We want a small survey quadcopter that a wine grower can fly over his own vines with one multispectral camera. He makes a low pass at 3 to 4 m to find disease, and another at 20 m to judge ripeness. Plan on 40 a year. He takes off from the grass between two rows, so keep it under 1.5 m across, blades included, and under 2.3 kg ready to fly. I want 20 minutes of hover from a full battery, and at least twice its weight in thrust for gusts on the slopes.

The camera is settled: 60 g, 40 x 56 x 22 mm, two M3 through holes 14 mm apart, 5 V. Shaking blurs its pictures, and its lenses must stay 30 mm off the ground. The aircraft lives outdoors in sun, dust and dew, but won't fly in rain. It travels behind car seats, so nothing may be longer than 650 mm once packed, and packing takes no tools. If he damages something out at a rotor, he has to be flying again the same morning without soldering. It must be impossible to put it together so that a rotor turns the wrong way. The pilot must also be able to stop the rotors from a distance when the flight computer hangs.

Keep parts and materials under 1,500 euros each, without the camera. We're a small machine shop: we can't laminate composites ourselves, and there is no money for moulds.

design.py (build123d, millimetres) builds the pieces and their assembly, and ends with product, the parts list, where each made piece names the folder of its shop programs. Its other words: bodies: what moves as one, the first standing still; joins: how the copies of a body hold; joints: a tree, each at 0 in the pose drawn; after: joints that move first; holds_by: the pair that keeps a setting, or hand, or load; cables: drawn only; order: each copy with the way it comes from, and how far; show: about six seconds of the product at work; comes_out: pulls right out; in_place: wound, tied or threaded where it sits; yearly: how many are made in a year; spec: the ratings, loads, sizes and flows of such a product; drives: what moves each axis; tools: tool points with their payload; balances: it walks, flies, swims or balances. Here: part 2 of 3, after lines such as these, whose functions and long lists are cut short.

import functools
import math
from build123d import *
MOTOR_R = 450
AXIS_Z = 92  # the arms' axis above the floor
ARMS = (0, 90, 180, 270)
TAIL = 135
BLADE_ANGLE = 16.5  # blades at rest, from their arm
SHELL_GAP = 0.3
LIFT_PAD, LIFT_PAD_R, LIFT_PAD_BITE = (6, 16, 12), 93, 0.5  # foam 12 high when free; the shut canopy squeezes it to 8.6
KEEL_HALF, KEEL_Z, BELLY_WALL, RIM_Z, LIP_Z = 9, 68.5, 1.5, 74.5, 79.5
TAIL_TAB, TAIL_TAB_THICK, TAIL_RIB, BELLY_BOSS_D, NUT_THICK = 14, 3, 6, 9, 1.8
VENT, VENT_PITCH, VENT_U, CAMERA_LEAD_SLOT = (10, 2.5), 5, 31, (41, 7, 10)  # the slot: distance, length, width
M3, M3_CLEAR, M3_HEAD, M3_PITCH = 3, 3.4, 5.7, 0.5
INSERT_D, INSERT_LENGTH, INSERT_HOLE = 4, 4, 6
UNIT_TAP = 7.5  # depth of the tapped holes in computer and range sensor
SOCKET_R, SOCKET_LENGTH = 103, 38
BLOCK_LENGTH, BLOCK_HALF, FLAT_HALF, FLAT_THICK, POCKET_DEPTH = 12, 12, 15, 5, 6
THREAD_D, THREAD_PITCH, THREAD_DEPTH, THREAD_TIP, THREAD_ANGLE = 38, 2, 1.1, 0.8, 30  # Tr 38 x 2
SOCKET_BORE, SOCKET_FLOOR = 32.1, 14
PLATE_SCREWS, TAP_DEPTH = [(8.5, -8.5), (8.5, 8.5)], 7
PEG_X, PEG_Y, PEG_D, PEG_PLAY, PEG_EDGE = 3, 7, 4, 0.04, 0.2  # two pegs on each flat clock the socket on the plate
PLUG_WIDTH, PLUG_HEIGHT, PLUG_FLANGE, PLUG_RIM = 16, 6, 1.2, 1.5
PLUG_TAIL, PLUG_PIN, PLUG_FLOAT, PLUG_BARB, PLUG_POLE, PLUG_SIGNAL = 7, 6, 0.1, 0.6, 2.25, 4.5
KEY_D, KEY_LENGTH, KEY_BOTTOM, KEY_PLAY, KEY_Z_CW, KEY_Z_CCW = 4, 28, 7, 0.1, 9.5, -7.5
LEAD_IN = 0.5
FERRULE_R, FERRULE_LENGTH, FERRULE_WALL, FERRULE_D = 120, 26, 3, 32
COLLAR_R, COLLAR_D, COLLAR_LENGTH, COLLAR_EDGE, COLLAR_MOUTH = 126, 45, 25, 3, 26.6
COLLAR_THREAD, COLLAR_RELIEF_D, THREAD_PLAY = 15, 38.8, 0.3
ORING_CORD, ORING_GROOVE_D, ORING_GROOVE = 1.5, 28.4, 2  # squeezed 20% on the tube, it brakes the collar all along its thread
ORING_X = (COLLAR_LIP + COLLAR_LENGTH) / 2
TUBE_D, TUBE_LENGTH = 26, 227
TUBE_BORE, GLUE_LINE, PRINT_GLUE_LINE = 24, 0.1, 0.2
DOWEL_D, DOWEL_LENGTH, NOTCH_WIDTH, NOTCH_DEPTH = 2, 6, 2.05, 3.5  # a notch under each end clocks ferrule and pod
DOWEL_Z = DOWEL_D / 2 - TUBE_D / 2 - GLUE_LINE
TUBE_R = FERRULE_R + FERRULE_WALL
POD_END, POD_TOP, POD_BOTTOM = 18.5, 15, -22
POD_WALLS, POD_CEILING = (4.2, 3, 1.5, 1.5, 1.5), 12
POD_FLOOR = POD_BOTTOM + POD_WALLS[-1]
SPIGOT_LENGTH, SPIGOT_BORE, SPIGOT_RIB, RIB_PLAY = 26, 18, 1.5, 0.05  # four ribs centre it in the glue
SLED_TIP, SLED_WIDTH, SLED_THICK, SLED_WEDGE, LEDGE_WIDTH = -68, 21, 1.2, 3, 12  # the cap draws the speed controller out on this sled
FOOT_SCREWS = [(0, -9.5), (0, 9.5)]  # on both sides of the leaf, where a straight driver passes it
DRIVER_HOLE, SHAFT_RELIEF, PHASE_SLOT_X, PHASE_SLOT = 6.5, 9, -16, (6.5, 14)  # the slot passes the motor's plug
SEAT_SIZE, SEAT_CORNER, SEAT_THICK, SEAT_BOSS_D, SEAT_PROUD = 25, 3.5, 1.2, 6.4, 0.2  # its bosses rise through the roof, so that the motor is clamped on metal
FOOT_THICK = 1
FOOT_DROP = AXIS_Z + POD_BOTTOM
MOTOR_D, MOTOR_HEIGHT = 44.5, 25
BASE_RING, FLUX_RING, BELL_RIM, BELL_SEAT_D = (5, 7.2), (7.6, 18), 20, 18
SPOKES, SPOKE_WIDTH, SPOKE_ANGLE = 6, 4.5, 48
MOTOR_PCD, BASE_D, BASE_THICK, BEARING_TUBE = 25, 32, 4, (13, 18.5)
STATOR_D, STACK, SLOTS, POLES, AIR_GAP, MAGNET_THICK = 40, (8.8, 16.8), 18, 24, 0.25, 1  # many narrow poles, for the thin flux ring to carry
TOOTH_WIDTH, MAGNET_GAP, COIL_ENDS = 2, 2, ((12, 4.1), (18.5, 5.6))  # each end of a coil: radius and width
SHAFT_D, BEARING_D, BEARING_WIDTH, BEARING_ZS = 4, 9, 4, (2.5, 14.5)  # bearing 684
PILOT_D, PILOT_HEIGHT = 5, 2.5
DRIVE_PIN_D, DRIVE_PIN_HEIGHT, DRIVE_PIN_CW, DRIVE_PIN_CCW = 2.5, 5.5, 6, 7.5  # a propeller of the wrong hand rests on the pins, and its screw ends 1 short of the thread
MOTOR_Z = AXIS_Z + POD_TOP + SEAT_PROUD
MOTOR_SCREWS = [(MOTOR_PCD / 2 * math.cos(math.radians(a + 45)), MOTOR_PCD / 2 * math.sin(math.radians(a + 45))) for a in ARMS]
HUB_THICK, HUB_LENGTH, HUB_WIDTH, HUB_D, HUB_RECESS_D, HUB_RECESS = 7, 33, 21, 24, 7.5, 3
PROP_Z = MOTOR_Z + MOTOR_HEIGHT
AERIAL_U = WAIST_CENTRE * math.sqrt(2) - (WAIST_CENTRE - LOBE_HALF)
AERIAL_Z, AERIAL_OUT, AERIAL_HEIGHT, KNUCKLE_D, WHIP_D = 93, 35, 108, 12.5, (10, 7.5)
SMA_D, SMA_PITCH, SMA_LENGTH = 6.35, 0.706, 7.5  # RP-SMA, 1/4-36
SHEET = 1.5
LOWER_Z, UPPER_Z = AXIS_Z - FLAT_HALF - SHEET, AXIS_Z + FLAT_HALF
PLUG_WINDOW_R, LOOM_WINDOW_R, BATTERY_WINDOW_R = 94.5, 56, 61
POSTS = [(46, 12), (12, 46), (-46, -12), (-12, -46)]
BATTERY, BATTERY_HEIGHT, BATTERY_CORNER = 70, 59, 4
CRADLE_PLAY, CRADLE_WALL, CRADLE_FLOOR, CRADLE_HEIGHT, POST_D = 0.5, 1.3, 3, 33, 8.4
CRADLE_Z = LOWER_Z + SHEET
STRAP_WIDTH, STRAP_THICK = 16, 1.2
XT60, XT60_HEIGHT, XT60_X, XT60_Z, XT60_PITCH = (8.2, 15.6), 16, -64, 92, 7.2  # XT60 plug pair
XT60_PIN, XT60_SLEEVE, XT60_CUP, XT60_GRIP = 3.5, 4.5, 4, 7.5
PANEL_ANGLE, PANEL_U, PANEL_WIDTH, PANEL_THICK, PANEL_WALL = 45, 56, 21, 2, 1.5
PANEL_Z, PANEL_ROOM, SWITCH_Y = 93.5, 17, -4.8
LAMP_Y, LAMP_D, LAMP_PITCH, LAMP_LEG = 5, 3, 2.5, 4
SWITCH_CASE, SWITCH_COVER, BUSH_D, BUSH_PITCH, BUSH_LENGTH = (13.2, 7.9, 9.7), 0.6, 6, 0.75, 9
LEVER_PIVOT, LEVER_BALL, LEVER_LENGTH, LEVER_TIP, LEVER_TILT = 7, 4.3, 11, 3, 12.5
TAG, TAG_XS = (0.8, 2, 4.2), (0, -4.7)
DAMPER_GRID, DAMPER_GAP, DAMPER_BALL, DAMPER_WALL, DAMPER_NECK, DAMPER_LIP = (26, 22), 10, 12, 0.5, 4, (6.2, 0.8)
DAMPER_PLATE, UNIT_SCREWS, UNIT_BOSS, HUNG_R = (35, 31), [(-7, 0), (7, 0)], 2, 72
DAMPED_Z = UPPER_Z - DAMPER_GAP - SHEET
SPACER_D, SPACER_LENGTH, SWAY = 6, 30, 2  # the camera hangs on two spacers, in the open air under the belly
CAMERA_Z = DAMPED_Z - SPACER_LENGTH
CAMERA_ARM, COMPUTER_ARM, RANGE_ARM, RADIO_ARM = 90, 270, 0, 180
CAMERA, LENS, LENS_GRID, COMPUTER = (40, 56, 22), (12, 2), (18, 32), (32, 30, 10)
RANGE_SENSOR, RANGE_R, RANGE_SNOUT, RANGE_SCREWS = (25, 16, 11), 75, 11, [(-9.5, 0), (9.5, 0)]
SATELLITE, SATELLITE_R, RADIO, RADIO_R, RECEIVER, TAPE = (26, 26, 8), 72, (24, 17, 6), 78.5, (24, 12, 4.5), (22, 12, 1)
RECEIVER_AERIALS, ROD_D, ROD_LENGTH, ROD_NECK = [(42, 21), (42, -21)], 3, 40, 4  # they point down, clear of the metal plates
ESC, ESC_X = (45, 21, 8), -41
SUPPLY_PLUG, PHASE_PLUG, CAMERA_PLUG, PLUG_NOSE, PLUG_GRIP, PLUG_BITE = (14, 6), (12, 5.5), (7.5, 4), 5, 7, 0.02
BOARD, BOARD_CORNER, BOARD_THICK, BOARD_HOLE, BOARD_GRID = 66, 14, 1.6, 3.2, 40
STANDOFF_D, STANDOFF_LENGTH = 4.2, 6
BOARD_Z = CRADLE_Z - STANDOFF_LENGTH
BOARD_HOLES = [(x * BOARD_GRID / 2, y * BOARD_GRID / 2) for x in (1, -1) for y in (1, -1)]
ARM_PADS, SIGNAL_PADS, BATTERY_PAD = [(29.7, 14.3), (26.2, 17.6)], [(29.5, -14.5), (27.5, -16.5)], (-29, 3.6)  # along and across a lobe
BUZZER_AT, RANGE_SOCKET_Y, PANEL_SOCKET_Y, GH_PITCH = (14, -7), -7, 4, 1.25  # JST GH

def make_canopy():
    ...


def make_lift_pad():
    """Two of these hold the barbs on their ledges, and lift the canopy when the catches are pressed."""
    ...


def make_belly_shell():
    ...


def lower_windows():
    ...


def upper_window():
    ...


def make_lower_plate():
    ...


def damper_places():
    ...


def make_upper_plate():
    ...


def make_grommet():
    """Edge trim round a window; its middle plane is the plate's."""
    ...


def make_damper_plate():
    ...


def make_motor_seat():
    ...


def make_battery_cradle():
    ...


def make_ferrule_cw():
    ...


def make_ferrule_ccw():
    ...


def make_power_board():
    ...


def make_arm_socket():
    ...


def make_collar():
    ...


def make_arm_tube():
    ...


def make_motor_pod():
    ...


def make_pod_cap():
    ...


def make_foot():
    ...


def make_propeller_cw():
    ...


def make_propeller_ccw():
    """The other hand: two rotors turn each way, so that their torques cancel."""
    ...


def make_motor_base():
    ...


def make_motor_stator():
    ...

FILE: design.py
def make_motor_winding():
    """Eighteen coils round the teeth; their links are drawn as one ring"""
    with BuildPart() as winding:
        middle, height = sum(STACK) / 2, STACK[1] - STACK[0]
        for k in range(SLOTS):
            for radius, width in COIL_ENDS:
                with BuildSketch(Plane.YZ.rotated((0, 0, k * 360 / SLOTS)).offset(radius)):
                    with Locations((0, middle)):
                        RectangleRounded(width, height + 4, 2)
            loft(ruled=True)
        with Locations((0, 0, middle)), PolarLocations(STATOR_D / 4, SLOTS):
            Box(STATOR_D / 2, TOOTH_WIDTH, height, mode=Mode.SUBTRACT)
        with BuildSketch(Plane.XY.offset(STACK[0] - 2.4)):
            Circle(14.5)
            Circle(12.5, mode=Mode.SUBTRACT)
        extrude(amount=1.2)
    return winding.part


def make_motor_flux_ring():
    with BuildPart() as ring:
        with BuildSketch(Plane.XY.offset(FLUX_RING[0])):
            Circle(MOTOR_D / 2)
            Circle(STATOR_D / 2 + AIR_GAP + MAGNET_THICK, mode=Mode.SUBTRACT)
        extrude(amount=FLUX_RING[1] - FLUX_RING[0])
    return ring.part


def make_motor_magnets():
    """Twenty-four arc magnets, drawn as one ring"""
    inner = STATOR_D / 2 + AIR_GAP
    with BuildPart() as magnets:
        with BuildSketch(Plane.XY.offset(STACK[0])):
            Circle(inner + MAGNET_THICK)
            Circle(inner, mode=Mode.SUBTRACT)
            with PolarLocations(inner, POLES):
                Rectangle(2 * MAGNET_THICK - 0.6, MAGNET_GAP, mode=Mode.SUBTRACT)
        extrude(amount=STACK[1] - STACK[0])
    return magnets.part


def motor_bell(pin_x):
    r, seat = MOTOR_D / 2, BELL_SEAT_D / 2
    with BuildPart() as bell:
        with BuildSketch(Plane.XZ):
            Polygon((0, BEARING_TUBE[1]), (2.8, BEARING_TUBE[1]), (2.8, 19.5), (seat, 19.5), (seat, 21.5), (r - 2.5, 19.3), (r - 2.5, FLUX_RING[1]), (r, FLUX_RING[1]),
                    (r, BELL_RIM - 0.8), (r - 1, BELL_RIM), (seat, MOTOR_HEIGHT - 1), (seat, MOTOR_HEIGHT), (0, MOTOR_HEIGHT), align=None)
        revolve()
        with BuildSketch() as windows:
            Circle(r - 3)
            Circle(seat + 0.5, mode=Mode.SUBTRACT)
            with PolarLocations(r / 2, SPOKES, SPOKE_ANGLE):
                Rectangle(r, SPOKE_WIDTH, mode=Mode.SUBTRACT)
            fillet(windows.vertices(), 1)
        extrude(amount=MOTOR_HEIGHT, mode=Mode.SUBTRACT)
        with BuildSketch(Plane.XY.offset(MOTOR_HEIGHT)):
            Circle(PILOT_D / 2)
        extrude(amount=PILOT_HEIGHT)
        with BuildSketch(Plane.XY.offset(MOTOR_HEIGHT)):
            with GridLocations(2 * pin_x, 0, 2, 1):
                Circle(DRIVE_PIN_D / 2)
        extrude(amount=DRIVE_PIN_HEIGHT)
        Cylinder(SHAFT_D / 2, 2 * (MOTOR_HEIGHT - 3), mode=Mode.SUBTRACT)
        Cylinder(M3 / 2, 3 * MOTOR_HEIGHT, mode=Mode.SUBTRACT)
    return bell.part


def make_motor_bell_cw():
    return motor_bell(DRIVE_PIN_CW)


def make_motor_bell_ccw():
    return motor_bell(DRIVE_PIN_CCW)


def make_aerial():
    with BuildPart() as aerial:
        with BuildSketch():  # coupling nut and barrel
            Polygon((2.5, SMA_D / 2), (SMA_LENGTH, SMA_D / 2), (SMA_LENGTH, 0), (AERIAL_OUT, 0), (AERIAL_OUT, 5), (13, 5), (13, 5.5), (2.5, 5.5), align=None)
        revolve(axis=Axis.X)
        with Locations((AERIAL_OUT, 0, 0)):
            Sphere(KNUCKLE_D / 2 - 0.2)
        with BuildSketch(Plane.XZ) as whip:
            Polygon((AERIAL_OUT, 0), (AERIAL_OUT + KNUCKLE_D / 2, 0), (AERIAL_OUT + KNUCKLE_D / 2, 15), (AERIAL_OUT + WHIP_D[0] / 2, 17),
                    (AERIAL_OUT + WHIP_D[1] / 2, AERIAL_HEIGHT), (AERIAL_OUT, AERIAL_HEIGHT), align=None)
            fillet(whip.vertices().group_by(Axis.Y)[-1].sort_by(Axis.X)[-1], 3)
        revolve(axis=Axis((AERIAL_OUT, 0, 0), (0, 0, 1)))
    return aerial.part


def tube_piece(outer, inner, low, high):
    with BuildPart() as ring:
        with BuildSketch(Plane.XY.offset(low)):
            Circle(outer / 2)
            Circle(inner / 2, mode=Mode.SUBTRACT)
        extrude(amount=high - low)
    return ring.part


def make_motor_bearing_outer_ring():
    """Balls, cage and shields stand as part of this ring"""
    return tube_piece(BEARING_D, 5.8, 0, BEARING_WIDTH)


def make_motor_bearing_inner_ring():
    return tube_piece(5.6, SHAFT_D, 0, BEARING_WIDTH)


def make_motor_circlip():
    with BuildPart() as clip:
        add(tube_piece(7, 3.2, BEARING_ZS[0] - 0.6, BEARING_ZS[0]))
        Box(7, 2.6, 7, align=(Align.MIN, Align.CENTER, Align.CENTER), mode=Mode.SUBTRACT)
    return clip.part


def make_motor_shaft():
    with BuildPart() as shaft:
        with Locations((0, 0, 0.6)):
            Cylinder(SHAFT_D / 2, MOTOR_HEIGHT - 3.6, align=(Align.CENTER, Align.CENTER, Align.MIN))
        add(tube_piece(7, 3.2, BEARING_ZS[0] - 0.6, BEARING_ZS[0]), mode=Mode.SUBTRACT)
    return shaft.part


def plug_pins():
    """Two power contacts side by side, and a signal contact outside each."""
    with BuildSketch(mode=Mode.PRIVATE) as pins:
        with GridLocations(2 * PLUG_POLE, 0, 2, 1):
            Circle(1)
        with GridLocations(2 * PLUG_SIGNAL, 0, 2, 1):
            Circle(0.4)
    return pins.sketch


def snap_housing(wall):
    """Its flange, on x = 0, takes the push of mating; two latches behind the wall take the pull of parting."""
    side, tip, tail = PLUG_WIDTH / 2, -wall - PLUG_FLOAT, -wall - PLUG_TAIL
    with BuildPart(mode=Mode.PRIVATE) as housing:
        with BuildSketch(Plane.YZ):
            SlotOverall(PLUG_WIDTH + 2 * PLUG_RIM, PLUG_HEIGHT + 2 * PLUG_RIM)
        extrude(amount=PLUG_FLANGE)
        with BuildSketch(Plane.YZ):
            SlotOverall(PLUG_WIDTH, PLUG_HEIGHT)
        extrude(amount=tail)
        with Locations((tail + 1, 0, 0)), GridLocations(0, PLUG_WIDTH, 1, 2):  # room for the latches to give
            Box(PLUG_TAIL - 0.5, 3.4, PLUG_HEIGHT, align=(Align.MIN, Align.CENTER, Align.CENTER), mode=Mode.SUBTRACT)
        with BuildSketch():
            Polygon((tail + 0.5, side - 1.3), (tip, side + PLUG_BARB - 0.9), (tip, side + PLUG_BARB), (tail + 0.5, side - 0.4), align=None)
            mirror(about=Plane.XZ)
        extrude(amount=1, both=True)
    return housing.part


def make_arm_receptacle():
    with BuildPart() as receptacle:
        add(snap_housing(SOCKET_FLOOR - POCKET_DEPTH))
        extrude(Plane.YZ.offset(PLUG_FLANGE) * plug_pins(), -PLUG_PIN - 1, mode=Mode.SUBTRACT)
    return receptacle.part


def make_arm_plug():
    with BuildPart() as plug:
        add(snap_housing(FERRULE_WALL))
        extrude(Plane.YZ.offset(PLUG_FLANGE) * plug_pins(), PLUG_PIN)
    return plug.part


def plug_section(size, grow=0.0):
    """One cut corner keys it."""
    with BuildSketch(mode=Mode.PRIVATE) as section:
        Rectangle(size[0] + 2 * grow, size[1] + 2 * grow)
        chamfer(section.vertices().group_by(Axis.Y)[-1].sort_by(Axis.X)[-1], size[1] / 3)
        fillet([v for v in section.vertices() if v.X < 0 or v.Y < -size[1] / 3], size[1] / 3)
    return section.sketch


def lead_plug(size):
    """A plug on the end of its leads; its nose lies behind x = 0, in the socket."""
    with BuildPart() as plug:
        extrude(Plane.YZ * plug_section(size), PLUG_GRIP, dir=(1, 0, 0))
        extrude(Plane.YZ * plug_section(size, PLUG_BITE - 0.5), PLUG_NOSE, dir=(-1, 0, 0))
    return plug.part


def make_supply_plug():
    return lead_plug(SUPPLY_PLUG)


def make_phase_plug():
    return lead_plug(PHASE_PLUG)


def make_camera_plug():
    return lead_plug(CAMERA_PLUG)


def make_o_ring():
    with BuildPart() as ring:
        Torus((TUBE_D + ORING_CORD) / 2, ORING_CORD / 2)
    return ring.part


def dowel(d, length):
    with BuildPart() as pin:
        Cylinder(d / 2, length, align=(Align.CENTER, Align.CENTER, Align.MIN))
        chamfer(pin.edges().filter_by(GeomType.CIRCLE), d / 10)
    return pin.part


def make_key_pin():
    return dowel(KEY_D, KEY_LENGTH)


def make_tube_dowel():
    return dowel(DOWEL_D, DOWEL_LENGTH)


def screw(length, head, socket):
    """An M3 screw whose head is turned to an outline, with a hexagon socket."""
    with BuildPart() as part:
        with BuildSketch(Plane.XZ):
            Polygon((0, -length), (M3 / 2 - 0.35, -length), (M3 / 2, 0.35 - length), (M3 / 2, 0), *head, (0, head[-1][1]), align=None)
        revolve()
        with BuildSketch(Plane.XY.offset(head[-1][1])):
            RegularPolygon(socket / 2, 6, major_radius=False)
        extrude(amount=-socket / 2, mode=Mode.SUBTRACT)
    return part.part


def button_screw(length):
    return screw(length, [(M3_HEAD / 2, 0), (M3_HEAD / 2, 0.25), (2.6, 0.7), (2, 1.3), (1.3, 1.65)], 2)


def make_long_screw():
    return button_screw(8)


def make_short_screw():
    return button_screw(6)


def make_camera_screw():
    return button_screw(30)


def make_propeller_screw():
    """Its flange bears on the hub outside the pilot's pocket."""
    return screw(6, [(3.45, 0), (3.45, 0.7), (2.6, 0.7), (2, 1.3), (1.3, 1.65)], 2)


def make_insert():
    return tube_piece(INSERT_D, M3, -INSERT_LENGTH, 0)


def make_standoff():
    return tube_piece(STANDOFF_D, M3, 0, STANDOFF_LENGTH)


def make_camera_spacer():
    with BuildPart() as spacer:
        add(tube_piece(SPACER_D, M3, 0, SPACER_LENGTH))
        chamfer(spacer.edges().filter_by(GeomType.CIRCLE), 0.2)
    return spacer.part


def make_damper():
    """A thin hollow ball with a grommet at each end."""
    neck, lip, half, seat = DAMPER_NECK / 2, DAMPER_LIP[0] / 2, DAMPER_GAP / 2, DAMPER_GAP / 2 - DAMPER_LIP[1]
    with BuildPart() as damper:
        with BuildSketch(Plane.XZ):
            with Locations((neck, 0)):
                Ellipse(DAMPER_BALL / 2 - neck, seat)
                Ellipse(DAMPER_BALL / 2 - neck - DAMPER_WALL, seat - DAMPER_WALL, mode=Mode.SUBTRACT)
                Rectangle(DAMPER_BALL, DAMPER_GAP, align=(Align.MAX, Align.CENTER), mode=Mode.SUBTRACT)
            end = [(neck - 0.8, seat - DAMPER_WALL), (neck, seat - DAMPER_WALL), (neck, seat), (lip, half - 0.3), (lip, half), (neck, half), (neck, half + SHEET),
                   (lip, half + SHEET), (lip, half + SHEET + 0.3), (neck, half + SHEET + DAMPER_LIP[1]), (neck - 0.8, half + SHEET + DAMPER_LIP[1])]
            Polygon(*end, align=None)
            Polygon(*[(r, -z) for r, z in end[::-1]], align=None)
        revolve()
    return damper.part


def block(size, corner=1.0, z=0.0):
    """A case with round upright corners, standing on z."""
    with BuildPart(mode=Mode.PRIVATE) as case:
        with BuildSketch(Plane.XY.offset(z)):
            RectangleRounded(size[0], size[1], corner)
        extrude(amount=size[2])
    return case.part


def hung_unit(size):
    """A case that hangs from z = 0 by a boss."""
    with BuildPart(mode=Mode.PRIVATE) as unit:
        add(block(size, 3, -UNIT_BOSS - size[2]))
        add(block((22, 12, UNIT_BOSS), 2, -UNIT_BOSS))
    return unit.part


def make_camera():
    """One lens for each band; two screws pass through it from below."""
    face, middle = -UNIT_BOSS - CAMERA[2], -UNIT_BOSS - CAMERA[2] / 2
    with BuildPart() as camera:
        add(hung_unit(CAMERA))
        with Locations((0, 0, face)), GridLocations(*LENS_GRID, 2, 2):
            Cylinder(LENS[0] / 2, 2 * LENS[1])
        with Locations((0, 0, face - LENS[1])), GridLocations(*LENS_GRID, 2, 2):
            Cylinder(LENS[0] / 2 - 1.5, 2, mode=Mode.SUBTRACT)
        with Locations(*UNIT_SCREWS):
            Hole(M3_CLEAR / 2)
        with BuildSketch(Plane.XZ.offset(CAMERA[1] / 2)):  # microSD slot and USB-C socket
            with Locations((-8, middle)):
                Rectangle(12, 1.2)
            with Locations((9, middle)):
                SlotOverall(8.4, 2.6)
        extrude(amount=-7, mode=Mode.SUBTRACT)
        extrude(Plane(Location((-CAMERA[0] / 2, 0, middle), BACKWARD) * Plane.YZ.location) * plug_section(CAMERA_PLUG, -0.5), PLUG_NOSE, dir=(1, 0, 0), mode=Mode.SUBTRACT)
    return camera.part


def make_flight_computer():
    with BuildPart() as computer:
        add(hung_unit(COMPUTER))
        with Locations(*UNIT_SCREWS):
            Cylinder(M3 / 2, 2 * UNIT_TAP, mode=Mode.SUBTRACT)
        with Locations((0, COMPUTER[1] / 2, -UNIT_BOSS - 7.5)):  # memory card slot
            Box(12, 6, 1.2, mode=Mode.SUBTRACT)
    return computer.part


def make_range_sensor():
    with BuildPart() as sensor:
        add(block(RANGE_SENSOR, 2))
        Cylinder(RANGE_SNOUT / 2, 2 * (CRADLE_Z - KEEL_Z - 0.5))
        with Locations((0, 0, KEEL_Z + 0.5 - CRADLE_Z)), GridLocations(5, 0, 2, 1):  # emitter and receiver
            Cylinder(2, 2, mode=Mode.SUBTRACT)
        with Locations(*RANGE_SCREWS):
            Cylinder(M3 / 2, 2 * UNIT_TAP, mode=Mode.SUBTRACT)
    return sensor.part


def make_foam_tape():
    with BuildPart() as tape:
        Box(*TAPE, align=(Align.CENTER, Align.CENTER, Align.MIN))
    return tape.part


def make_receiver_aerial():
    """A sleeve dipole in a soft tube, with a grommet base; z = 0 is the plate's underside."""
    rod, neck = ROD_D / 2, ROD_NECK / 2
    with BuildPart() as aerial:
        with BuildSketch(Plane.XZ):
            Polygon((0, -ROD_LENGTH), (rod - LEAD_IN, -ROD_LENGTH), (rod, LEAD_IN - ROD_LENGTH), (rod, -1.5), (neck + LEAD_IN, 0), (neck, 0), (neck, SHEET),
                    (neck + 1, SHEET), (neck + 1, SHEET + 1), (rod, SHEET + 2), (0, SHEET + 2), align=None)
        revolve()
    return aerial.part


def make_satellite_unit():
    with BuildPart() as unit:
        add(block((*SATELLITE[:2], 4), 2))  # receiver and compass under their shield
        add(block((20, 20, SATELLITE[2] - 4.4), 1.5, 4))  # ceramic patch
        with Locations((1.5, 0, SATELLITE[2] - 0.4)):
            Cylinder(1, 0.8)
    return unit.part


def radio_module(size):
    with BuildPart() as module:
        add(block((*size[:2], size[2] / 2)))
        add(block((size[0] - 8, size[1] - 3, size[2] / 2), 0.5, size[2] / 2))  # shield can
    return module.part


def make_telemetry_radio():
    return radio_module(RADIO)


def make_control_receiver():
    return radio_module(RECEIVER)


def make_speed_controller():
    with BuildPart() as controller:
        add(block((*ESC[:2], 4), 2))  # sleeved board on its heat spreader
        with Locations((8.5, 0, 4)), GridLocations(7, 6.2, 2, 3):  # six transistors
            Box(6, 5, 2)
        with Locations((-3, 0, 4)):
            Box(6, 6, 2)
        with Locations((-11.5, 0, ESC[2] - 3.2)):  # capacitor
            Cylinder(3.2, 14, rotation=(90, 0, 0))
        for turn, size in ((180, SUPPLY_PLUG), (0, PHASE_PLUG)):  # a socket at each end
            mouth = Rot(0, 0, turn) * Pos(ESC[0] / 2, 0, ESC[2] / 2)
            with Locations(mouth):
                Box(PLUG_NOSE + 1, size[0] + 1, ESC[2], align=(Align.MAX, Align.CENTER, Align.CENTER))
            with BuildSketch(Plane(mouth * Plane.YZ.location)):
                add(plug_section(size, -0.5))
            extrude(amount=-PLUG_NOSE, mode=Mode.SUBTRACT)
    return controller.part


def make_battery():
    with BuildPart() as battery:
        add(block((BATTERY, BATTERY, BATTERY_HEIGHT), BATTERY_CORNER))
        fillet(battery.edges().group_by(Axis.Z)[-1], 1)
        with Locations((20, BATTERY / 2, BATTERY_HEIGHT - 10)):  # the charger's socket, JST XH: five balance taps and the thermistor
            Box(19, 12, 4.5, mode=Mode.SUBTRACT)
    return battery.part


def make_battery_strap():
    low = STRAP_THICK + SHELL_GAP
    height = CRADLE_FLOOR + BATTERY_HEIGHT - low
    with BuildPart() as strap:
        with BuildSketch(Plane.XZ):
            with Locations((0, low + height / 2)):
                RectangleRounded(BATTERY + 2 * STRAP_THICK, height + 2 * STRAP_THICK, STRAP_THICK)
                Rectangle(BATTERY, height, mode=Mode.SUBTRACT)
        extrude(amount=STRAP_WIDTH / 2, both=True)
    return strap.part


def make_battery_socket():
    with BuildPart() as socket:
        add(block((*XT60, XT60_HEIGHT)))
        add(block((XT60[0] - 1.6, XT60[1] - 1.6, XT60_HEIGHT), 0.8, XT60_HEIGHT / 2), mode=Mode.SUBTRACT)
        with GridLocations(0, XT60_PITCH, 1, 2):
            Cylinder(XT60_PIN / 2, 2 * XT60_HEIGHT, mode=Mode.SUBTRACT)
    return socket.part


def make_socket_contact():
    with BuildPart() as pin:
        with BuildSketch(Plane.XY.offset(-XT60_CUP)):
            Circle(XT60_PIN / 2)
        extrude(amount=XT60_CUP + XT60_HEIGHT - 1.5)
        chamfer(pin.edges().group_by(Axis.Z)[-1], LEAD_IN)
    return pin.part


def make_plug_contact():
    with BuildPart() as sleeve:
        with BuildSketch(Plane.XY.offset(XT60_HEIGHT / 2)):
            Circle(XT60_SLEEVE / 2)
        extrude(amount=XT60_HEIGHT / 2 + XT60_GRIP + XT60_CUP)
        Cylinder(XT60_PIN / 2, 2 * (XT60_HEIGHT - 1), mode=Mode.SUBTRACT)
    return sleeve.part


def make_battery_plug():
    with BuildPart() as plug:
        add(block((*XT60, XT60_GRIP), z=XT60_HEIGHT))
        add(block((XT60[0] - 1.7, XT60[1] - 1.7, XT60_HEIGHT / 2), 0.8, XT60_HEIGHT / 2))
        with GridLocations(0, XT60_PITCH, 1, 2):
            Cylinder(XT60_SLEEVE / 2, 4 * XT60_HEIGHT, mode=Mode.SUBTRACT)
    return plug.part


def make_aerial_socket():
    with BuildPart() as socket:
        with BuildSketch(Plane.YZ.offset(-TAIL_TAB_THICK)):
            RegularPolygon(4, 6, major_radius=False)
        extrude(amount=-2)
        with Locations((-TAIL_TAB_THICK - 5, 0, 0)):  # right-angle body
            Box(6, 6, 6)
        with BuildSketch(Plane.YZ.offset(-TAIL_TAB_THICK)):
            Circle(SMA_D / 2)
        extrude(amount=TAIL_TAB_THICK + SMA_LENGTH)
    return socket.part


def thin_nut(bore, flats):
    with BuildPart() as nut:
        with BuildSketch():
            RegularPolygon(flats / 2, 6, major_radius=False)
            Circle(bore / 2, mode=Mode.SUBTRACT)
        extrude(amount=NUT_THICK)
    return nut.part


def make_aerial_nut():
    return thin_nut(SMA_D, 8)


def make_switch_nut():
    return thin_nut(BUSH_D, 8)


def make_switch_bush():
    with BuildPart() as bush:
        add(block((*SWITCH_CASE[:2], SWITCH_COVER), 0.3, -SWITCH_COVER))
        Cylinder(BUSH_D / 2, BUSH_LENGTH, align=(Align.CENTER, Align.CENTER, Align.MIN))
        chamfer(bush.edges().group_by(Axis.Z)[-1], LEAD_IN)
        with Locations((0, 0, BUSH_LENGTH)):
            Hole(LEVER_BALL / 2, BUSH_LENGTH - LEVER_PIVOT + LEVER_BALL / 2 + 0.2)
    return bush.part


def make_switch_case():
    length, width, depth = SWITCH_CASE
    with BuildPart() as case:
        add(block((length - 0.4, width - 0.4, depth - SWITCH_COVER), 0.3, -depth))
    return case.part


def make_switch_lever():
    """Drawn down, at off."""
    with BuildPart() as lever:
        with Locations(Location((0, 0, LEVER_PIVOT), (0, -LEVER_TILT, 0))):
            Sphere(LEVER_BALL / 2 - 0.02)
            Cone(LEVER_TIP / 3, LEVER_TIP / 2 - 0.02, LEVER_LENGTH, align=(Align.CENTER, Align.CENTER, Align.MIN))
            with Locations((0, 0, LEVER_LENGTH)):
                Sphere(LEVER_TIP / 2)
    return lever.part


def make_switch_terminal():
    with BuildPart() as tag:
        Box(*TAG, align=(Align.CENTER, Align.CENTER, Align.MAX))
        with Locations(Location((0, 0, 1.5 - TAG[2]), ALONG)):
            Hole(0.6)
    return tag.part


def make_status_lamp():
    with BuildPart() as lamp:
        Cylinder(LAMP_D / 2 + 0.4, 1, align=(Align.CENTER, Align.CENTER, Align.MIN))
        Cylinder(LAMP_D / 2, 3.66, align=(Align.CENTER, Align.CENTER, Align.MIN))
        with Locations((0, 0, 3.66)):
            Sphere(LAMP_D / 2)
        with GridLocations(LAMP_PITCH, 0, 2, 1):
            Box(0.5, 0.5, LAMP_LEG, align=(Align.CENTER, Align.CENTER, Align.MAX))
    return lamp.part


def on_arms(r, z=AXIS_Z, y=0, turn=(0, 0, 0), arms=ARMS):
    """The same place on each arm."""
    return [Rot(0, 0, a) * Location((r, y, z), turn) for a in arms]


def at_points(points, z, turn=(0, 0, 0), arms=(0,), r=0):
    """Places at plan points, measured from r on each arm."""
    return [Rot(0, 0, a) * Location((r + x, y, z), turn) for a in arms for x, y in points]


def copies(piece, places):
    return [place * piece for place in places]


def named(piece, count, first=1):
    return [f"{piece}-{first + k}" for k in range(count)]


def share(k, **counts):
    """The copies that arm k has of each piece."""
    return [c for piece, n in counts.items() for c in named(PIECE_NAMES.get(piece, piece.replace("_", " ")), n, k * n + 1)]


def outward(angle, length=1):
    return [round(length * math.cos(math.radians(angle)), 4), round(length * math.sin(math.radians(angle)), 4), 0]


def runs(d, corners):
    """Straight runs with a bend of over three diameters' radius at each corner, as points and directions."""
    points = [Vector(c) for c in corners]
    ways = [(b - a).normalized() for a, b in zip(points, points[1:])]
    through = [(points[0], ways[0])]
    for point, before, after in zip(points[1:], ways, ways[1:]):
        back = 3.05 * d * math.tan(math.radians(before.get_angle(after)) / 2)
        through += [(point - before * back, before), (point + after * back, after)]
    return [*through, (points[-1], ways[-1])]


def twist(start, end, axis_y, turns, swell=0):
    """A lead that winds from start to the distance end, about a line beside it; swell opens the middle turns into a coil."""
    quarters, radius = round(4 * turns), start[1] - axis_y
    step, swell, through = (end - start[0]) / (quarters + 2), math.copysign(swell, radius), []
    for k in range(1, quarters):
        r, opening = radius + swell * math.sin(math.pi * k / quarters), swell * math.cos(math.pi * k / quarters) * math.pi / quarters
        out, way = (v.rotate(Axis.X, 90 * k) for v in (Vector(0, r, 0), Vector(step, opening, r * math.pi / 2)))
        through.append((Vector(start[0] + (k + 1) * step, axis_y, start[2]) + out, way.normalized()))
    return through


def cable(d, finish, through, angle=0, body="frame"):
    turned = [[v.rotate(Axis.Z, angle) for v in pair] for pair in through]
    return {"d": d, "finish": finish, "through": [[body, [round(v, 2) for v in p], [round(v, 3) for v in w]] for p, w in turned]}


def lead(d, finish, corners, angle=0, body="frame"):
    return cable(d, finish, runs(d, corners), angle, body)


def tapped(points, top, bottom):
    return [{"male": False, "d": M3, "pitch": M3_PITCH, "from": [x, y, top], "to": [x, y, bottom]} for x, y in points]


def made(folder, material, finish, **more):
    return {"folder": folder, "material": material, "finish": finish, **more}


def bought(name, material, finish, grams, **more):
    return {"bought": name, "material": material, "finish": finish, "grams": grams, **more}


def stainless(name):
    return {"bought": name, "material": "stainless steel 304", "finish": "stainless steel"}


UP, DOWN, FLIP, ALONG, ACROSS, BACKWARD = [0, 0, 1], [0, 0, -1], (180, 0, 0), (0, 90, 0), (0, 0, 90), (0, 0, 180)
AT_REST = (0, 0, BLADE_ANGLE)
HUNG = (CAMERA_ARM, COMPUTER_ARM)
XT60_POLES = [(XT60_X, XT60_PITCH / 2), (XT60_X, -XT60_PITCH / 2)]
TOP_Z = UPPER_Z + SHEET
ESC_Z = AXIS_Z + POD_FLOOR + SLED_THICK
CAMERA_PLUG_Z = CAMERA_Z - UNIT_BOSS - CAMERA[2] / 2
SWITCH_PLACE = Rot(0, 0, PANEL_ANGLE) * Location((PANEL_U - PANEL_THICK, SWITCH_Y, PANEL_Z), (0, 90, 180))
PIECE_NAMES = {"O_ring": "O-ring", "Unit_screw": "Unit screw, nylon patch", **{f"{name}_screw": f"{name} screw, thread lock" for name in ("Motor", "Foot", "Propeller")}}
PROPELLERS, BELLS, FERRULES = ([f"{piece} {hand}-{n}" for n in (1, 2) for hand in ("CW", "CCW")] for piece in ("Propeller", "Motor bell", "Ferrule"))
STATOR_SIDE = dict(Motor_base=1, Motor_stator=1, Motor_winding=1, Motor_bearing_outer_ring=2)
ROTOR_SIDE = dict(Motor_flux_ring=1, Motor_magnets=1, Motor_shaft=1, Motor_circlip=1, Motor_bearing_inner_ring=2)
ARM_SIDE = dict(Arm_plug=1, Tube_dowel=1, Arm_tube=1, Motor_pod=1, Motor_seat=1, Speed_controller=1, Supply_plug=1, Phase_plug=1, Motor_screw=4, Pod_cap=1, Cap_insert=2, Foot=1, Foot_screw=2)
MOTOR = "brushless outrunner motor 4008, 380 KV, 18N24P, magnets N42SH, 14.8 V, 18 A, shaft 4, sensorless, drive pins 12 apart for clockwise and 15 for anticlockwise"
ARM_PLUG = "blind-mate plug pair with flanged snap-in housings, 2 power and 2 signal contacts, 15 A, 30 A peak"
BATTERY_PLUG = "plug pair XT60, 60 A"  # the plug belongs to the pack and parts from the socket by hand; here both are one unit
SWITCH = "miniature toggle switch, on-off, 3 A 28 V, threaded bush"  # gold plated inside, for it carries only the transistors' gate current
ALUMINIUM, STRONG_ALUMINIUM, ACETAL = "aluminium 6061-T6", "aluminium 7075-T6", "acetal (POM)"
CARBON_GREY = "#4a4c50 paint"
COLLAR_TURNS = 18  # 15 mm of thread, and room for the arm to come off its key
PAIR = ((1, "red rubber"), (-1, "black rubber"))


def arm_steps(k, angle):
    """The root of arm k is bonded and cured aside, and the collar is on before the pod; dowel, notches and lug set the motor upright.

    The coiled leads reach out of the pod's end, where both plugs go into the speed controller before its sled slides in."""
    out, n = outward(angle), k + 1
    return [
        {"group": f"root {n}", "steps": [
            {"put": [FERRULES[k]]},
            {"put": share(k, Tube_dowel=1), "from": outward(angle, -1), "travel": 10},
            {"put": share(k, Arm_plug=1), "from": outward(angle, -1), "travel": 15},
            {"put": share(k, Arm_tube=1), "from": out, "travel": 30}]},
        {"put": [f"@root {n}"], "from": out, "travel": 35},
        {"group": f"collar {n}", "steps": [{"put": share(k, Collar=1)}, {"put": share(k, O_ring=1), "from": out, "travel": 10}]},
        {"put": [f"@collar {n}"], "path": [outward(angle, COLLAR_THREAD + 1), outward(angle, TUBE_LENGTH)], "lead": THREAD_PITCH, "at": [0, 0, AXIS_Z]},
        {"group": f"pod {n}", "steps": [
            {"put": share(k, Motor_pod=1)},
            {"put": share(k, Motor_seat=1), "path": [[0, 0, -5], outward(angle, 40)]},
            {"put": [BELLS[k], *share(k, **STATOR_SIDE, **ROTOR_SIDE)], "from": UP, "travel": 10},
            {"put": share(k, Motor_screw=4), "from": DOWN, "travel": 45}]},
        {"put": [f"@pod {n}"], "from": out, "travel": SPIGOT_LENGTH + 5},
        {"group": f"cap {n}", "steps": [
            {"put": share(k, Pod_cap=1)},
            {"put": share(k, Cap_insert=2), "from": DOWN, "travel": 8},
            {"put": share(k, Speed_controller=1), "from": UP, "travel": 40},
            {"put": share(k, Supply_plug=1), "from": outward(angle, -1), "travel": 10},
            {"put": share(k, Phase_plug=1), "path": [outward(angle, PLUG_NOSE + 1), [0, 0, 40]]}]},
        {"put": [f"@cap {n}"], "from": out, "travel": 95},
        {"put": share(k, Foot=1), "from": DOWN, "travel": 10},
        {"put": share(k, Foot_screw=2), "from": DOWN, "travel": 75},
    ]


def hung_steps(k, first, dampers):
    """What hangs under damper plate k is screwed to it aside, and then buttoned under the upper plate."""
    return [{"group": f"hung {k + 1}", "steps": [{"put": share(k, Damper_plate=1)}, {"put": first, "from": DOWN, "travel": 10}, {"put": share(k, Unit_screw=2), "from": UP, "travel": 10}]},
            {"put": named(dampers, 4), "from": DOWN, "travel": 10},
            {"put": [f"@hung {k + 1}"], "from": DOWN, "travel": 10}]

def arm_cables(k, angle):
    """From the board to the socket, twisted for the compass's sake; from the plug through a coil of spare length to the speed controller; and by a loop to the motor."""
    tail, plug_end, body = SOCKET_R + POCKET_DEPTH - PLUG_TAIL, TUBE_R + PLUG_TAIL, f"arm {k + 1}"
    rise, side, half, low, run = tail - 7.1, 8.2, 1.2, BOARD_Z + 1.2, LOWER_Z - 2.6
    esc_in, esc_out = (MOTOR_R + ESC_X + s * (ESC[0] / 2 + PLUG_GRIP) for s in (-1, 1))
    socket_z, bight, riser = ESC_Z + ESC[2] / 2, MOTOR_R + POD_END - 2, MOTOR_R + PHASE_SLOT_X + 2
    cables = []
    for (s, colour), pad in zip(PAIR, ARM_PADS):
        y, pole = side - s * half, -s * PLUG_POLE
        before = [(*pad, low), (33 - s, pad[1], low), (45 - s / 2, y, low), (49, y, run), (51, y, run)]
        after = [(81, y, run), (83.5 - s / 2, y, run), (rise, pole, run), (rise, pole, AXIS_Z), (tail, pole, AXIS_Z)]
        cables.append(cable(2.3, colour, [*runs(2.3, before), *twist(before[-1], after[0][0], side, 1), *runs(2.3, after)], angle))
    cables.append(lead(1.4, "white rubber", [(*SIGNAL_PADS[0], BOARD_Z + 0.7), (33, SIGNAL_PADS[0][1], BOARD_Z + 0.7), (45, -side, run), (84, -side, run), (rise, -PLUG_SIGNAL, run),
                                             (rise, -PLUG_SIGNAL, AXIS_Z), (tail, -PLUG_SIGNAL, AXIS_Z)], angle))
    for d, y, colour in (*((2.3, -s * PLUG_POLE, colour) for s, colour in PAIR), (1.4, -PLUG_SIGNAL, "white rubber")):
        before, after = [(plug_end, y, AXIS_Z), (140, y, AXIS_Z)], [(320, y, AXIS_Z), (353, y, AXIS_Z), (371, y, socket_z), (esc_in, y, socket_z)]
        cables.append(cable(d, colour, [*runs(d, before), *twist(before[-1], after[0][0], 0, 6, 6), *runs(d, after)], angle, body))
    return [*cables, *[lead(2, "black rubber", [(esc_out, y, socket_z), (bight, y, socket_z), (bight, y, AXIS_Z + 3), (riser, y, AXIS_Z + 3), (riser, y, MOTOR_Z + STACK[0] - 2.4)], angle, body)
                       for y in (-2.3, 0, 2.3)]]


def body_cables():
    mouth_z, cup_z = BOARD_Z - BOARD_THICK - 2.1, XT60_Z + XT60_HEIGHT + XT60_GRIP + XT60_CUP / 2
    computer_z, radio_z, receiver_z = DAMPED_Z - UNIT_BOSS - COMPUTER[2], CRADLE_Z + TAPE[2] + RADIO[2], UPPER_Z - TAPE[2] - RECEIVER[2] / 4
    receiver_r, tags = SATELLITE_R - RECEIVER[0] / 2, 1 - SWITCH_CASE[2] - TAG[2]
    red, black = (Vector(*pole).rotate(Axis.Z, -TAIL) for pole in XT60_POLES)

    def loom(y, window_y, window_r=LOOM_WINDOW_R):
        """From a socket at the board's edge up through the window."""
        return [(BOARD / 2, y, mouth_z), (38, y, mouth_z), (48, window_y, 71.8), (window_r, window_y, 71.8)]

    def from_panel(way, terminal, aside):
        """One of the four leads between the board and the switch panel; it goes round the cradle's post, and rises beside its terminal."""
        y, z = PANEL_SOCKET_Y + (2.5 - way) * GH_PITCH, 80 + way
        end, rise = ((SWITCH_PLACE * Pos(*terminal) * Pos(0, v, 0)).position for v in (0, aside))
        return lead(0.9, ("grey rubber", "black rubber")[way % 2], [*loom(y, 3.6 - way, 54), (54, 3.6 - way, z), (54, 13, z), (47, 23, z), (rise.X, rise.Y, z), rise, end])

    return [
        # The pack's leads run along its tail face, long enough for the plug to be lifted off, and are soldered sideways into its cups.
        lead(3.2, "red rubber", [(BATTERY / 2, -26, cup_z), (42.9, -14, cup_z), (42.9, 25, cup_z), (red.X, red.Y - XT60_SLEEVE / 2, cup_z)], TAIL),
        lead(3.2, "black rubber", [(BATTERY / 2, -16, cup_z), (38.8, -10, cup_z), (38.8, 30, cup_z), (black.X, black.Y - XT60_SLEEVE / 2, cup_z)], TAIL),
        *[lead(3.2, colour, [(x, y, XT60_Z - XT60_CUP), (x, y, BOARD_Z + 1.65), (BATTERY_PAD[0], y, BOARD_Z + 1.65)]) for (x, y), (_, colour) in zip(XT60_POLES, PAIR)],  # socket to the board
        *[lead(d, colour, [(BOARD / 2, y, mouth_z), (36, y, mouth_z), (46, window_y, 71.2), (53.5, window_y, 73.3), (61, window_y, computer_z)], COMPUTER_ARM)  # the flight computer's signals and supply
          for d, y, window_y, colour in ((3, 0, 0, "grey rubber"), *((1.2, s * 8.1, s * 2.6, colour) for s, colour in PAIR))],
        *[lead(1, colour, [(BOARD / 2, y, mouth_z), (CAMERA_LEAD_SLOT[0], y, mouth_z), (CAMERA_LEAD_SLOT[0], y, CAMERA_PLUG_Z), (HUNG_R - CAMERA[0] / 2 - PLUG_GRIP, y, CAMERA_PLUG_Z)], CAMERA_ARM)
          for y, colour in zip((k * GH_PITCH for k in (1.5, 0.5, -0.5, -1.5)), ("red rubber", "white rubber", "yellow rubber", "black rubber"))],
        *[lead(1, colour, [*loom(RANGE_SOCKET_Y + k * GH_PITCH, 1.1 * k - 3.7, 57), (57, 1.1 * k - 3.7, 83), (RANGE_R - RANGE_SENSOR[0] / 2, 1.1 * k - 3.7, 83)], RANGE_ARM)
          for k, colour in ((1, "red rubber"), (0, "white rubber"), (-1, "black rubber"))],
        *[from_panel(way, (x, -TAG[1] / 2, tags), aside) for way, x, aside in zip((0, 1), TAG_XS, (-5, -3.5))],  # power switch
        *[from_panel(way, (s * LAMP_PITCH / 2, SWITCH_Y - LAMP_Y + 0.25, -LAMP_LEG), aside) for way, s, aside in ((2, -1, 3), (3, 1, 4.5))],  # status lamp
        *[lead(0.9, colour, [*loom(PANEL_SOCKET_Y - k * GH_PITCH, 1.1 - k, 56), (56, 1.1 - k, receiver_z), (receiver_r, 1.1 - k, receiver_z)])  # the receiver's stop line
          for k, colour in ((1.5, "yellow rubber"), (2.5, "black rubber"))],
        *[lead(1.1, "grey rubber", [(x, y, CRADLE_Z + 2), (x, y, 90), (53, s * 15, 99), (56, s * 4, receiver_z), (receiver_r, s * 4, receiver_z)])  # coaxial leads to its two aerials
          for s, (x, y) in zip((1, -1), RECEIVER_AERIALS)],
        lead(1.3, "grey rubber", [(10, -56, 88), (10, -48, 88), (42, -14, 92), (64, -11, 96), (70, -11, receiver_z), (70, -RECEIVER[1] / 2, receiver_z)]),  # control receiver
        lead(1.6, "grey rubber", [(0, -HUNG_R - COMPUTER[0] / 2, 88), (0, -PLUG_WINDOW_R, 88), (0, -PLUG_WINDOW_R, 111), (0, -62, 110), (14, -54, 111.5), (54, -8, 111.5),
                                  (SATELLITE_R - SATELLITE[0] / 2, -6, 111.5)]),  # satellite unit
        lead(1.6, "grey rubber", [(-15, -60, 88), (-21, -48, 88), (-48, -20, 88), (-62, -13, 87), (-76, -7, 88), (-RADIO_R, -5, radio_z)]),  # telemetry radio
        lead(1.2, "black rubber", [(-RADIO_R, 5, radio_z), (-75, 11, 88), (-47, 17, AERIAL_Z), (-34.1, 29.9, AERIAL_Z)]),  # coaxial lead to the aerial's socket
    ]


if __name__ == "__main__":
    long_screw, short_screw, insert, damper = make_long_screw(), make_short_screw(), make_insert(), make_damper()
    on_motors, on_rotors = on_arms(MOTOR_R, MOTOR_Z), on_arms(MOTOR_R, MOTOR_Z, turn=AT_REST)
    tail_tab = on_arms(AERIAL_U, AERIAL_Z, arms=[TAIL])[0]
    under_deck, beside_cradle = on_arms(SATELLITE_R, UPPER_Z, turn=FLIP, arms=[RANGE_ARM])[0], on_arms(RADIO_R, CRADLE_Z, turn=ACROSS, arms=[RADIO_ARM])[0]
    assembly = Compound(children=[
        Pos(0, 0, LOWER_Z) * make_lower_plate(),  # Lower plate-1
        Pos(0, 0, UPPER_Z) * make_upper_plate(),  # Upper plate-1
        *copies(make_grommet(), [*(Pos(0, 0, LOWER_Z + SHEET / 2) * place for place in lower_windows()), Pos(0, 0, UPPER_Z + SHEET / 2) * upper_window()]),  # Grommet
        Pos(0, 0, CRADLE_Z) * make_battery_cradle(),  # Battery cradle-1
        Pos(0, 0, 0) * make_canopy(),  # Canopy-1
        *copies(make_lift_pad(), on_arms(LIFT_PAD_R, TOP_Z, arms=ARMS[::2])),  # Lift pad
        Pos(0, 0, 0) * make_belly_shell(),  # Belly shell-1
        *copies(insert, at_points(POSTS, UPPER_Z) + at_points(POSTS, CRADLE_Z, FLIP)),  # Cradle insert
        *copies(short_screw, at_points(POSTS, TOP_Z) + at_points(POSTS, LOWER_Z, FLIP)),  # Cradle screw, thread lock
        *copies(make_arm_socket(), on_arms(SOCKET_R)),  # Arm socket
        *copies(make_key_pin(), [on_arms(SOCKET_R + KEY_BOTTOM, AXIS_Z + z, turn=ALONG, arms=[a])[0] for a, z in zip(ARMS, (KEY_Z_CW, KEY_Z_CCW) * 2)]),  # Key pin
        *copies(make_arm_receptacle(), on_arms(SOCKET_R + SOCKET_FLOOR)),  # Arm receptacle
        *copies(short_screw, at_points(PLATE_SCREWS, TOP_Z, arms=ARMS, r=SOCKET_R) + at_points(PLATE_SCREWS, LOWER_Z, FLIP, ARMS, SOCKET_R)),  # Socket screw, thread lock
        *copies(long_screw, on_arms(SOCKET_R + PEG_X, LOWER_Z - BELLY_WALL, turn=FLIP)),  # Belly screw, thread lock
        *copies(make_standoff(), at_points(BOARD_HOLES, BOARD_Z)),  # Board standoff
        Location((0, 0, BOARD_Z), FLIP) * make_power_board(),  # Power board-1
        *copies(short_screw, at_points(BOARD_HOLES, BOARD_Z - BOARD_THICK, FLIP)),  # Board screw, thread lock
        Location((0, 0, CRADLE_Z + CRADLE_FLOOR), 45) * make_battery(),  # Battery-1
        Location((0, 0, CRADLE_Z), TAIL) * make_battery_strap(),  # Battery strap-1
        Pos(XT60_X, 0, XT60_Z) * make_battery_socket(),  # Battery socket-1
        Pos(XT60_X, 0, XT60_Z) * make_battery_plug(),  # Battery plug-1
        *copies(make_socket_contact(), at_points(XT60_POLES, XT60_Z)),  # Socket contact
        *copies(make_plug_contact(), at_points(XT60_POLES, XT60_Z)),  # Plug contact
        *copies(damper, at_points(damper_places(), UPPER_Z - DAMPER_GAP / 2, arms=[COMPUTER_ARM], r=HUNG_R)),  # Damper
        *copies(damper, at_points(damper_places(), UPPER_Z - DAMPER_GAP / 2, arms=[CAMERA_ARM], r=HUNG_R)),  # Camera damper
        *copies(make_damper_plate(), on_arms(HUNG_R, DAMPED_Z, arms=HUNG)),  # Damper plate
        *copies(long_screw, at_points(UNIT_SCREWS, DAMPED_Z + SHEET, arms=HUNG, r=HUNG_R)),  # Unit screw, nylon patch
        *copies(make_camera_spacer(), at_points(UNIT_SCREWS, CAMERA_Z, arms=[CAMERA_ARM], r=HUNG_R)),  # Camera spacer
        on_arms(HUNG_R, CAMERA_Z, arms=[CAMERA_ARM])[0] * make_camera(),  # Multispectral camera-1
        *copies(make_camera_screw(), at_points(UNIT_SCREWS, CAMERA_Z - UNIT_BOSS - CAMERA[2], FLIP, [CAMERA_ARM], HUNG_R)),  # Camera screw, nylon patch
        on_arms(HUNG_R - CAMERA[0] / 2, CAMERA_PLUG_Z, turn=BACKWARD, arms=[CAMERA_ARM])[0] * make_camera_plug(),  # Camera plug-1
        on_arms(HUNG_R, DAMPED_Z, arms=[COMPUTER_ARM])[0] * make_flight_computer(),  # Flight computer-1
        on_arms(RANGE_R, CRADLE_Z, arms=[RANGE_ARM])[0] * make_range_sensor(),  # Range sensor-1
        *copies(long_screw, at_points(RANGE_SCREWS, LOWER_Z, FLIP, [RANGE_ARM], RANGE_R)),  # Sensor screw, nylon patch
        *copies(make_foam_tape(), [*at_points([(0, -SATELLITE[1] / 4), (0, SATELLITE[1] / 4)], TOP_Z, arms=[RANGE_ARM], r=SATELLITE_R), under_deck, beside_cradle]),  # Foam tape
        on_arms(SATELLITE_R, TOP_Z + TAPE[2], arms=[RANGE_ARM])[0] * make_satellite_unit(),  # Satellite unit-1
        under_deck * Pos(0, 0, TAPE[2]) * make_control_receiver(),  # Control receiver-1
        *copies(make_receiver_aerial(), at_points(RECEIVER_AERIALS, LOWER_Z)),  # Receiver aerial
        beside_cradle * Pos(0, 0, TAPE[2]) * make_telemetry_radio(),  # Telemetry radio-1
        SWITCH_PLACE * make_switch_bush(),  # Switch bush-1
        SWITCH_PLACE * make_switch_case(),  # Switch case-1
        SWITCH_PLACE * make_switch_lever(),  # Switch lever-1
        *copies(make_switch_terminal(), [SWITCH_PLACE * Pos(x, 0, -SWITCH_CASE[2]) for x in TAG_XS]),  # Switch terminal
        SWITCH_PLACE * Pos(0, 0, PANEL_THICK) * make_switch_nut(),  # Switch nut, thread lock-1
        SWITCH_PLACE * Pos(0, SWITCH_Y - LAMP_Y, -1) * make_status_lamp(),  # Status lamp-1
        tail_tab * make_aerial_socket(),  # Aerial socket-1
        tail_tab * Rot(*ALONG) * make_aerial_nut(),  # Aerial nut, thread lock-1
        tail_tab * make_aerial(),  # Aerial-1
        *copies(make_collar(), on_arms(COLLAR_R)),  # Collar
        *copies(make_o_ring(), on_arms(COLLAR_R + ORING_X, turn=ALONG)),  # O-ring
        *copies(make_ferrule_cw(), on_arms(FERRULE_R, arms=ARMS[::2])),  # Ferrule CW
        *copies(make_ferrule_ccw(), on_arms(FERRULE_R, arms=ARMS[1::2])),  # Ferrule CCW
        *copies(make_tube_dowel(), on_arms(FERRULE_R, AXIS_Z + DOWEL_Z, turn=ALONG)),  # Tube dowel
        *copies(make_arm_plug(), on_arms(FERRULE_R, turn=BACKWARD)),  # Arm plug
        *copies(make_arm_tube(), on_arms(TUBE_R)),  # Arm tube
        *copies(make_motor_pod(), on_arms(MOTOR_R)),  # Motor pod
        *copies(make_pod_cap(), on_arms(MOTOR_R)),  # Pod cap
        *copies(insert, at_points(FOOT_SCREWS, AXIS_Z + POD_FLOOR, FLIP, ARMS, MOTOR_R)),  # Cap insert
        *copies(make_foot(), on_arms(MOTOR_R, FOOT_DROP)),  # Foot
        *copies(short_screw, at_points(FOOT_SCREWS, FOOT_DROP - FOOT_THICK, FLIP, ARMS, MOTOR_R)),  # Foot screw, thread lock
        *copies(make_speed_controller(), on_arms(MOTOR_R + ESC_X, ESC_Z)),  # Speed controller
        *copies(make_supply_plug(), on_arms(MOTOR_R + ESC_X - ESC[0] / 2, ESC_Z + ESC[2] / 2, turn=BACKWARD)),  # Supply plug
        *copies(make_phase_plug(), on_arms(MOTOR_R + ESC_X + ESC[0] / 2, ESC_Z + ESC[2] / 2)),  # Phase plug
        *copies(make_motor_seat(), on_arms(MOTOR_R, AXIS_Z + POD_CEILING)),  # Motor seat
        *copies(long_screw, at_points(MOTOR_SCREWS, AXIS_Z + POD_CEILING - SEAT_THICK, FLIP, ARMS, MOTOR_R)),  # Motor screw, thread lock
        *copies(make_motor_base(), on_motors),  # Motor base
        *copies(make_motor_stator(), on_motors),  # Motor stator
        *copies(make_motor_winding(), on_motors),  # Motor winding
        *copies(make_motor_bearing_outer_ring(), [m * Pos(0, 0, z) for m in on_motors for z in BEARING_ZS]),  # Motor bearing outer ring
        *copies(make_motor_bearing_inner_ring(), [m * Pos(0, 0, z) for m in on_motors for z in BEARING_ZS]),  # Motor bearing inner ring
        *copies(make_motor_shaft(), on_rotors),  # Motor shaft
        *copies(make_motor_circlip(), on_rotors),  # Motor circlip
        *copies(make_motor_bell_cw(), on_rotors[::2]),  # Motor bell CW
        *copies(make_motor_bell_ccw(), on_rotors[1::2]),  # Motor bell CCW
        *copies(make_motor_flux_ring(), on_rotors),  # Motor flux ring
        *copies(make_motor_magnets(), on_rotors),  # Motor magnets
        *copies(make_propeller_cw(), on_arms(MOTOR_R, PROP_Z, turn=AT_REST, arms=ARMS[::2])),  # Propeller CW
        *copies(make_propeller_ccw(), on_arms(MOTOR_R, PROP_Z, turn=AT_REST, arms=ARMS[1::2])),  # Propeller CCW
        *copies(make_propeller_screw(), on_arms(MOTOR_R, PROP_Z + HUB_THICK - HUB_RECESS)),  # Propeller screw, thread lock
    ])

product = {
    "name": "Vineyard survey quadcopter drone",
    "yearly": 40,
    "pieces": {
        "Canopy": made("canopy", "PA12", "white paint"),
        "Belly shell": made("belly_shell", "PA12", "white paint"),
        "Lower plate": made("lower_plate", ALUMINIUM, "black anodised"),
        "Upper plate": made("upper_plate", STRONG_ALUMINIUM, "black anodised"),
        "Damper plate": made("damper_plate", ALUMINIUM, "black anodised"),
        "Motor seat": made("motor_seat", ALUMINIUM, "black anodised"),
        "Battery cradle": made("battery_cradle", "PA12", "white plastic"),
        "Arm socket": made("arm_socket", ALUMINIUM, "anodised aluminium"),
        "Collar": made("collar", ACETAL, "white plastic"),
        "Ferrule CW": made("ferrule_cw", ALUMINIUM, "anodised aluminium"),
        "Ferrule CCW": made("ferrule_ccw", ALUMINIUM, "anodised aluminium"),
        "Motor pod": made("motor_pod", "PA12", CARBON_GREY),
        "Pod cap": made("pod_cap", "PA12", "white paint"),
        "Foot": made("foot", "stainless spring steel 301", CARBON_GREY),
        "Power board": made("power_board", "FR4", "green"),
        "Arm tube": bought(f"carbon fibre tube {TUBE_D} x {TUBE_BORE} x {TUBE_LENGTH}, roll-wrapped, 3K twill over lengthwise plies, cut and notched", "carbon fibre", CARBON_GREY, 28),
        "Propeller CW": bought("carbon propeller 17 x 5.5, clockwise, hub drilled for pins 12 apart", "carbon fibre", "#58595c paint", 25),
        "Propeller CCW": bought("carbon propeller 17 x 5.5, anticlockwise, hub drilled for pins 15 apart", "carbon fibre", "#58595c paint", 25),
        "Motor base": bought(MOTOR, "aluminium 7075", "aluminium", 10, threads=tapped(MOTOR_SCREWS, 0, BASE_THICK)),
        "Motor stator": bought(MOTOR, "electrical steel", "#2f6b45 paint", 26),
        "Motor winding": bought(MOTOR, "copper", "copper", 16),
        "Motor bearing outer ring": bought(MOTOR, "bearing steel", "steel", 0.7),
        "Motor bearing inner ring": bought(MOTOR, "bearing steel", "steel", 0.3),
        "Motor shaft": bought(MOTOR, "stainless steel 420", "steel", 2),
        "Motor circlip": bought(MOTOR, "stainless spring steel 301", "steel", 0.1),
        **{f"Motor bell {hand}": bought(MOTOR, "aluminium 7075", "aluminium", 7.5, threads=tapped([(0, 0)], MOTOR_HEIGHT + PILOT_HEIGHT, MOTOR_HEIGHT - 3)) for hand in ("CW", "CCW")},
        "Motor flux ring": bought(MOTOR, "steel", "black paint", 11),
        "Motor magnets": bought(MOTOR, "neodymium magnet", "nickel", 6),
        "Speed controller": bought("brushless speed controller (ESC) 20 A, 4S, sleeved, with sockets", "FR4", "black plastic", 11),
        "Supply plug": bought("cable plug XT30 (2+2), 2 power and 2 signal contacts, 15 A, 30 A peak", "PA6-GF30", "yellow plastic", 1.2),
        "Phase plug": bought("cable plug MR30, 3 contacts, 15 A, 30 A peak", "PA6-GF30", "yellow plastic", 1),
        "Arm receptacle": bought(ARM_PLUG, "PA6-GF30", "yellow plastic", 2),
        "Arm plug": bought(ARM_PLUG, "PA6-GF30", "yellow plastic", 1.5),
        "Battery": bought("lithium polymer battery pack 4S, 14.8 V, 7 Ah, 15 C, with balance socket, thermistor, and protection against overcharge and short circuit", "lithium polymer", "#27486f plastic", 616),
        "Battery strap": bought("hook-and-loop strap 16 x 340", "fabric", "black fabric", 3.4, flexible=True),
        **{name: bought(BATTERY_PLUG, "PA6-GF30", "yellow plastic", 1.5) for name in ("Battery socket", "Battery plug")},
        **{name: bought(BATTERY_PLUG, "brass", "gold", 1) for name in ("Socket contact", "Plug contact")},
        "Multispectral camera": bought("multispectral camera, green, red, red edge and near infrared, with memory card and USB, 5 V 3 W", "aluminium", "black anodised", 60),
        "Camera plug": bought("cable plug JST GH, 4 contacts, 1 A", "PA6-GF30", "white plastic", 0.2),
        "Camera spacer": bought(f"aluminium round spacer M3 x {SPACER_LENGTH}, threaded, outside {SPACER_D}", "aluminium", "plain aluminium", 1.82, threads=tapped([(0, 0)], 0, SPACER_LENGTH)),
        "Flight computer": bought("flight computer with gyros, accelerometers, barometer and memory card, 5 V 1.5 W", "ABS", "#34373c plastic", 18, threads=tapped(UNIT_SCREWS, 0, -UNIT_TAP)),
        "Range sensor": bought("infrared range sensor 12 m, 5 V 0.5 W", "ABS", "black plastic", 7, threads=tapped(RANGE_SCREWS, 0, UNIT_TAP)),
        "Satellite unit": bought("GNSS receiver and compass with patch antenna, 5 V 0.3 W", "ceramic", "#c9b08a plastic", 12),
        "Telemetry radio": bought("telemetry radio module 868 MHz, 5 V 0.5 W", "FR4", "tin", 4),
        "Control receiver": bought("radio control receiver 2.4 GHz, two aerial sockets, serial and switch outputs, 5 V 0.3 W", "FR4", "tin", 2),
        "Receiver aerial": bought("flexible sleeve dipole antenna 2.4 GHz, grommet base, with coaxial lead", "TPU", "black rubber", 0.8),
        "Foam tape": bought("double-sided acrylic foam tape 12 x 1, 22 long", "foam", "grey rubber", 0.2),
        "Lift pad": bought("self-adhesive EPDM foam strip 6 x 12, 16 long", "foam", "black rubber", 0.15),
        "Switch bush": bought(SWITCH, "brass", "nickel plated", 1.8, threads=[{"male": True, "d": BUSH_D, "pitch": BUSH_PITCH, "from": [0, 0, 0.5], "to": [0, 0, BUSH_LENGTH]}]),
        "Switch case": bought(SWITCH, "thermoset plastic", "black plastic", 1.2),
        "Switch lever": bought(SWITCH, "brass", "chrome", 0.9),
        "Switch terminal": bought(SWITCH, "brass", "tinned", 0.06),
        "Switch nut, thread lock": bought("panel nut M6 x 0.75", "brass", "nickel plated", 0.4, threads=[{"male": False, "d": BUSH_D, "pitch": BUSH_PITCH, "from": [0, 0, 0], "to": [0, 0, NUT_THICK]}]),
        "Status lamp": {"bought": f"LED {LAMP_D}", "finish": "green plastic"},
        "Aerial socket": bought("RP-SMA bulkhead socket, right angle, with coaxial lead", "brass", "gold", 4, threads=[{"male": True, "d": SMA_D, "pitch": SMA_PITCH, "from": [-1, 0, 0], "to": [SMA_LENGTH, 0, 0]}]),
        "Aerial nut, thread lock": bought("panel nut 1/4-36", "brass", "gold", 0.4, threads=[{"male": False, "d": SMA_D, "pitch": SMA_PITCH, "from": [0, 0, 0], "to": [0, 0, NUT_THICK]}]),
        "Aerial": bought("hinged whip antenna 868 MHz, 2 dBi, RP-SMA", "TPU", "#303236 plastic", 9, threads=[{"male": False, "d": SMA_D, "pitch": SMA_PITCH, "from": [2.5, 0, 0], "to": [SMA_LENGTH, 0, 0]}]),
        # The computer's mount rings at 8 to 30 Hz and the camera's at 4 to 27, under the rotors' 42 Hz in hover.
        "Damper": bought(f"hollow silicone damper ball {DAMPER_BALL} x {DAMPER_GAP}, 30 Shore", "silicone", "#3f78c0 rubber", 0.3),
        "Camera damper": bought(f"hollow silicone damper ball {DAMPER_BALL} x {DAMPER_GAP}, 50 Shore", "silicone", "black rubber", 0.3),
        "O-ring": {"bought": f"ORING {TUBE_D}x{ORING_CORD}", "material": "rubber EPDM", "finish": "black rubber"},
        "Key pin": stainless(f"ISO2338 {KEY_D}x{KEY_LENGTH}"),
        "Tube dowel": stainless(f"ISO2338 {DOWEL_D}x{DOWEL_LENGTH}"),
        "Grommet": bought("silicone edge trim for 1.5 sheet, 39 long", "silicone", "black rubber", 0.2, flexible=True),
        "Board standoff": stainless(f"STANDOFF M3x{STANDOFF_LENGTH}"),
        **{f"{name} insert": {"bought": f"INSERT M3x{INSERT_LENGTH}"} for name in ("Cradle", "Cap")},
        **{f"{name} screw, thread lock": stainless("ISO7380 M3x8") for name in ("Belly", "Motor")},
        **{f"{name} screw, thread lock": stainless("ISO7380 M3x6") for name in ("Socket", "Cradle", "Board", "Foot")},
        **{f"{name} screw, nylon patch": stainless("ISO7380 M3x8") for name in ("Sensor", "Unit")},
        "Camera screw, nylon patch": stainless("ISO7380 M3x30"),
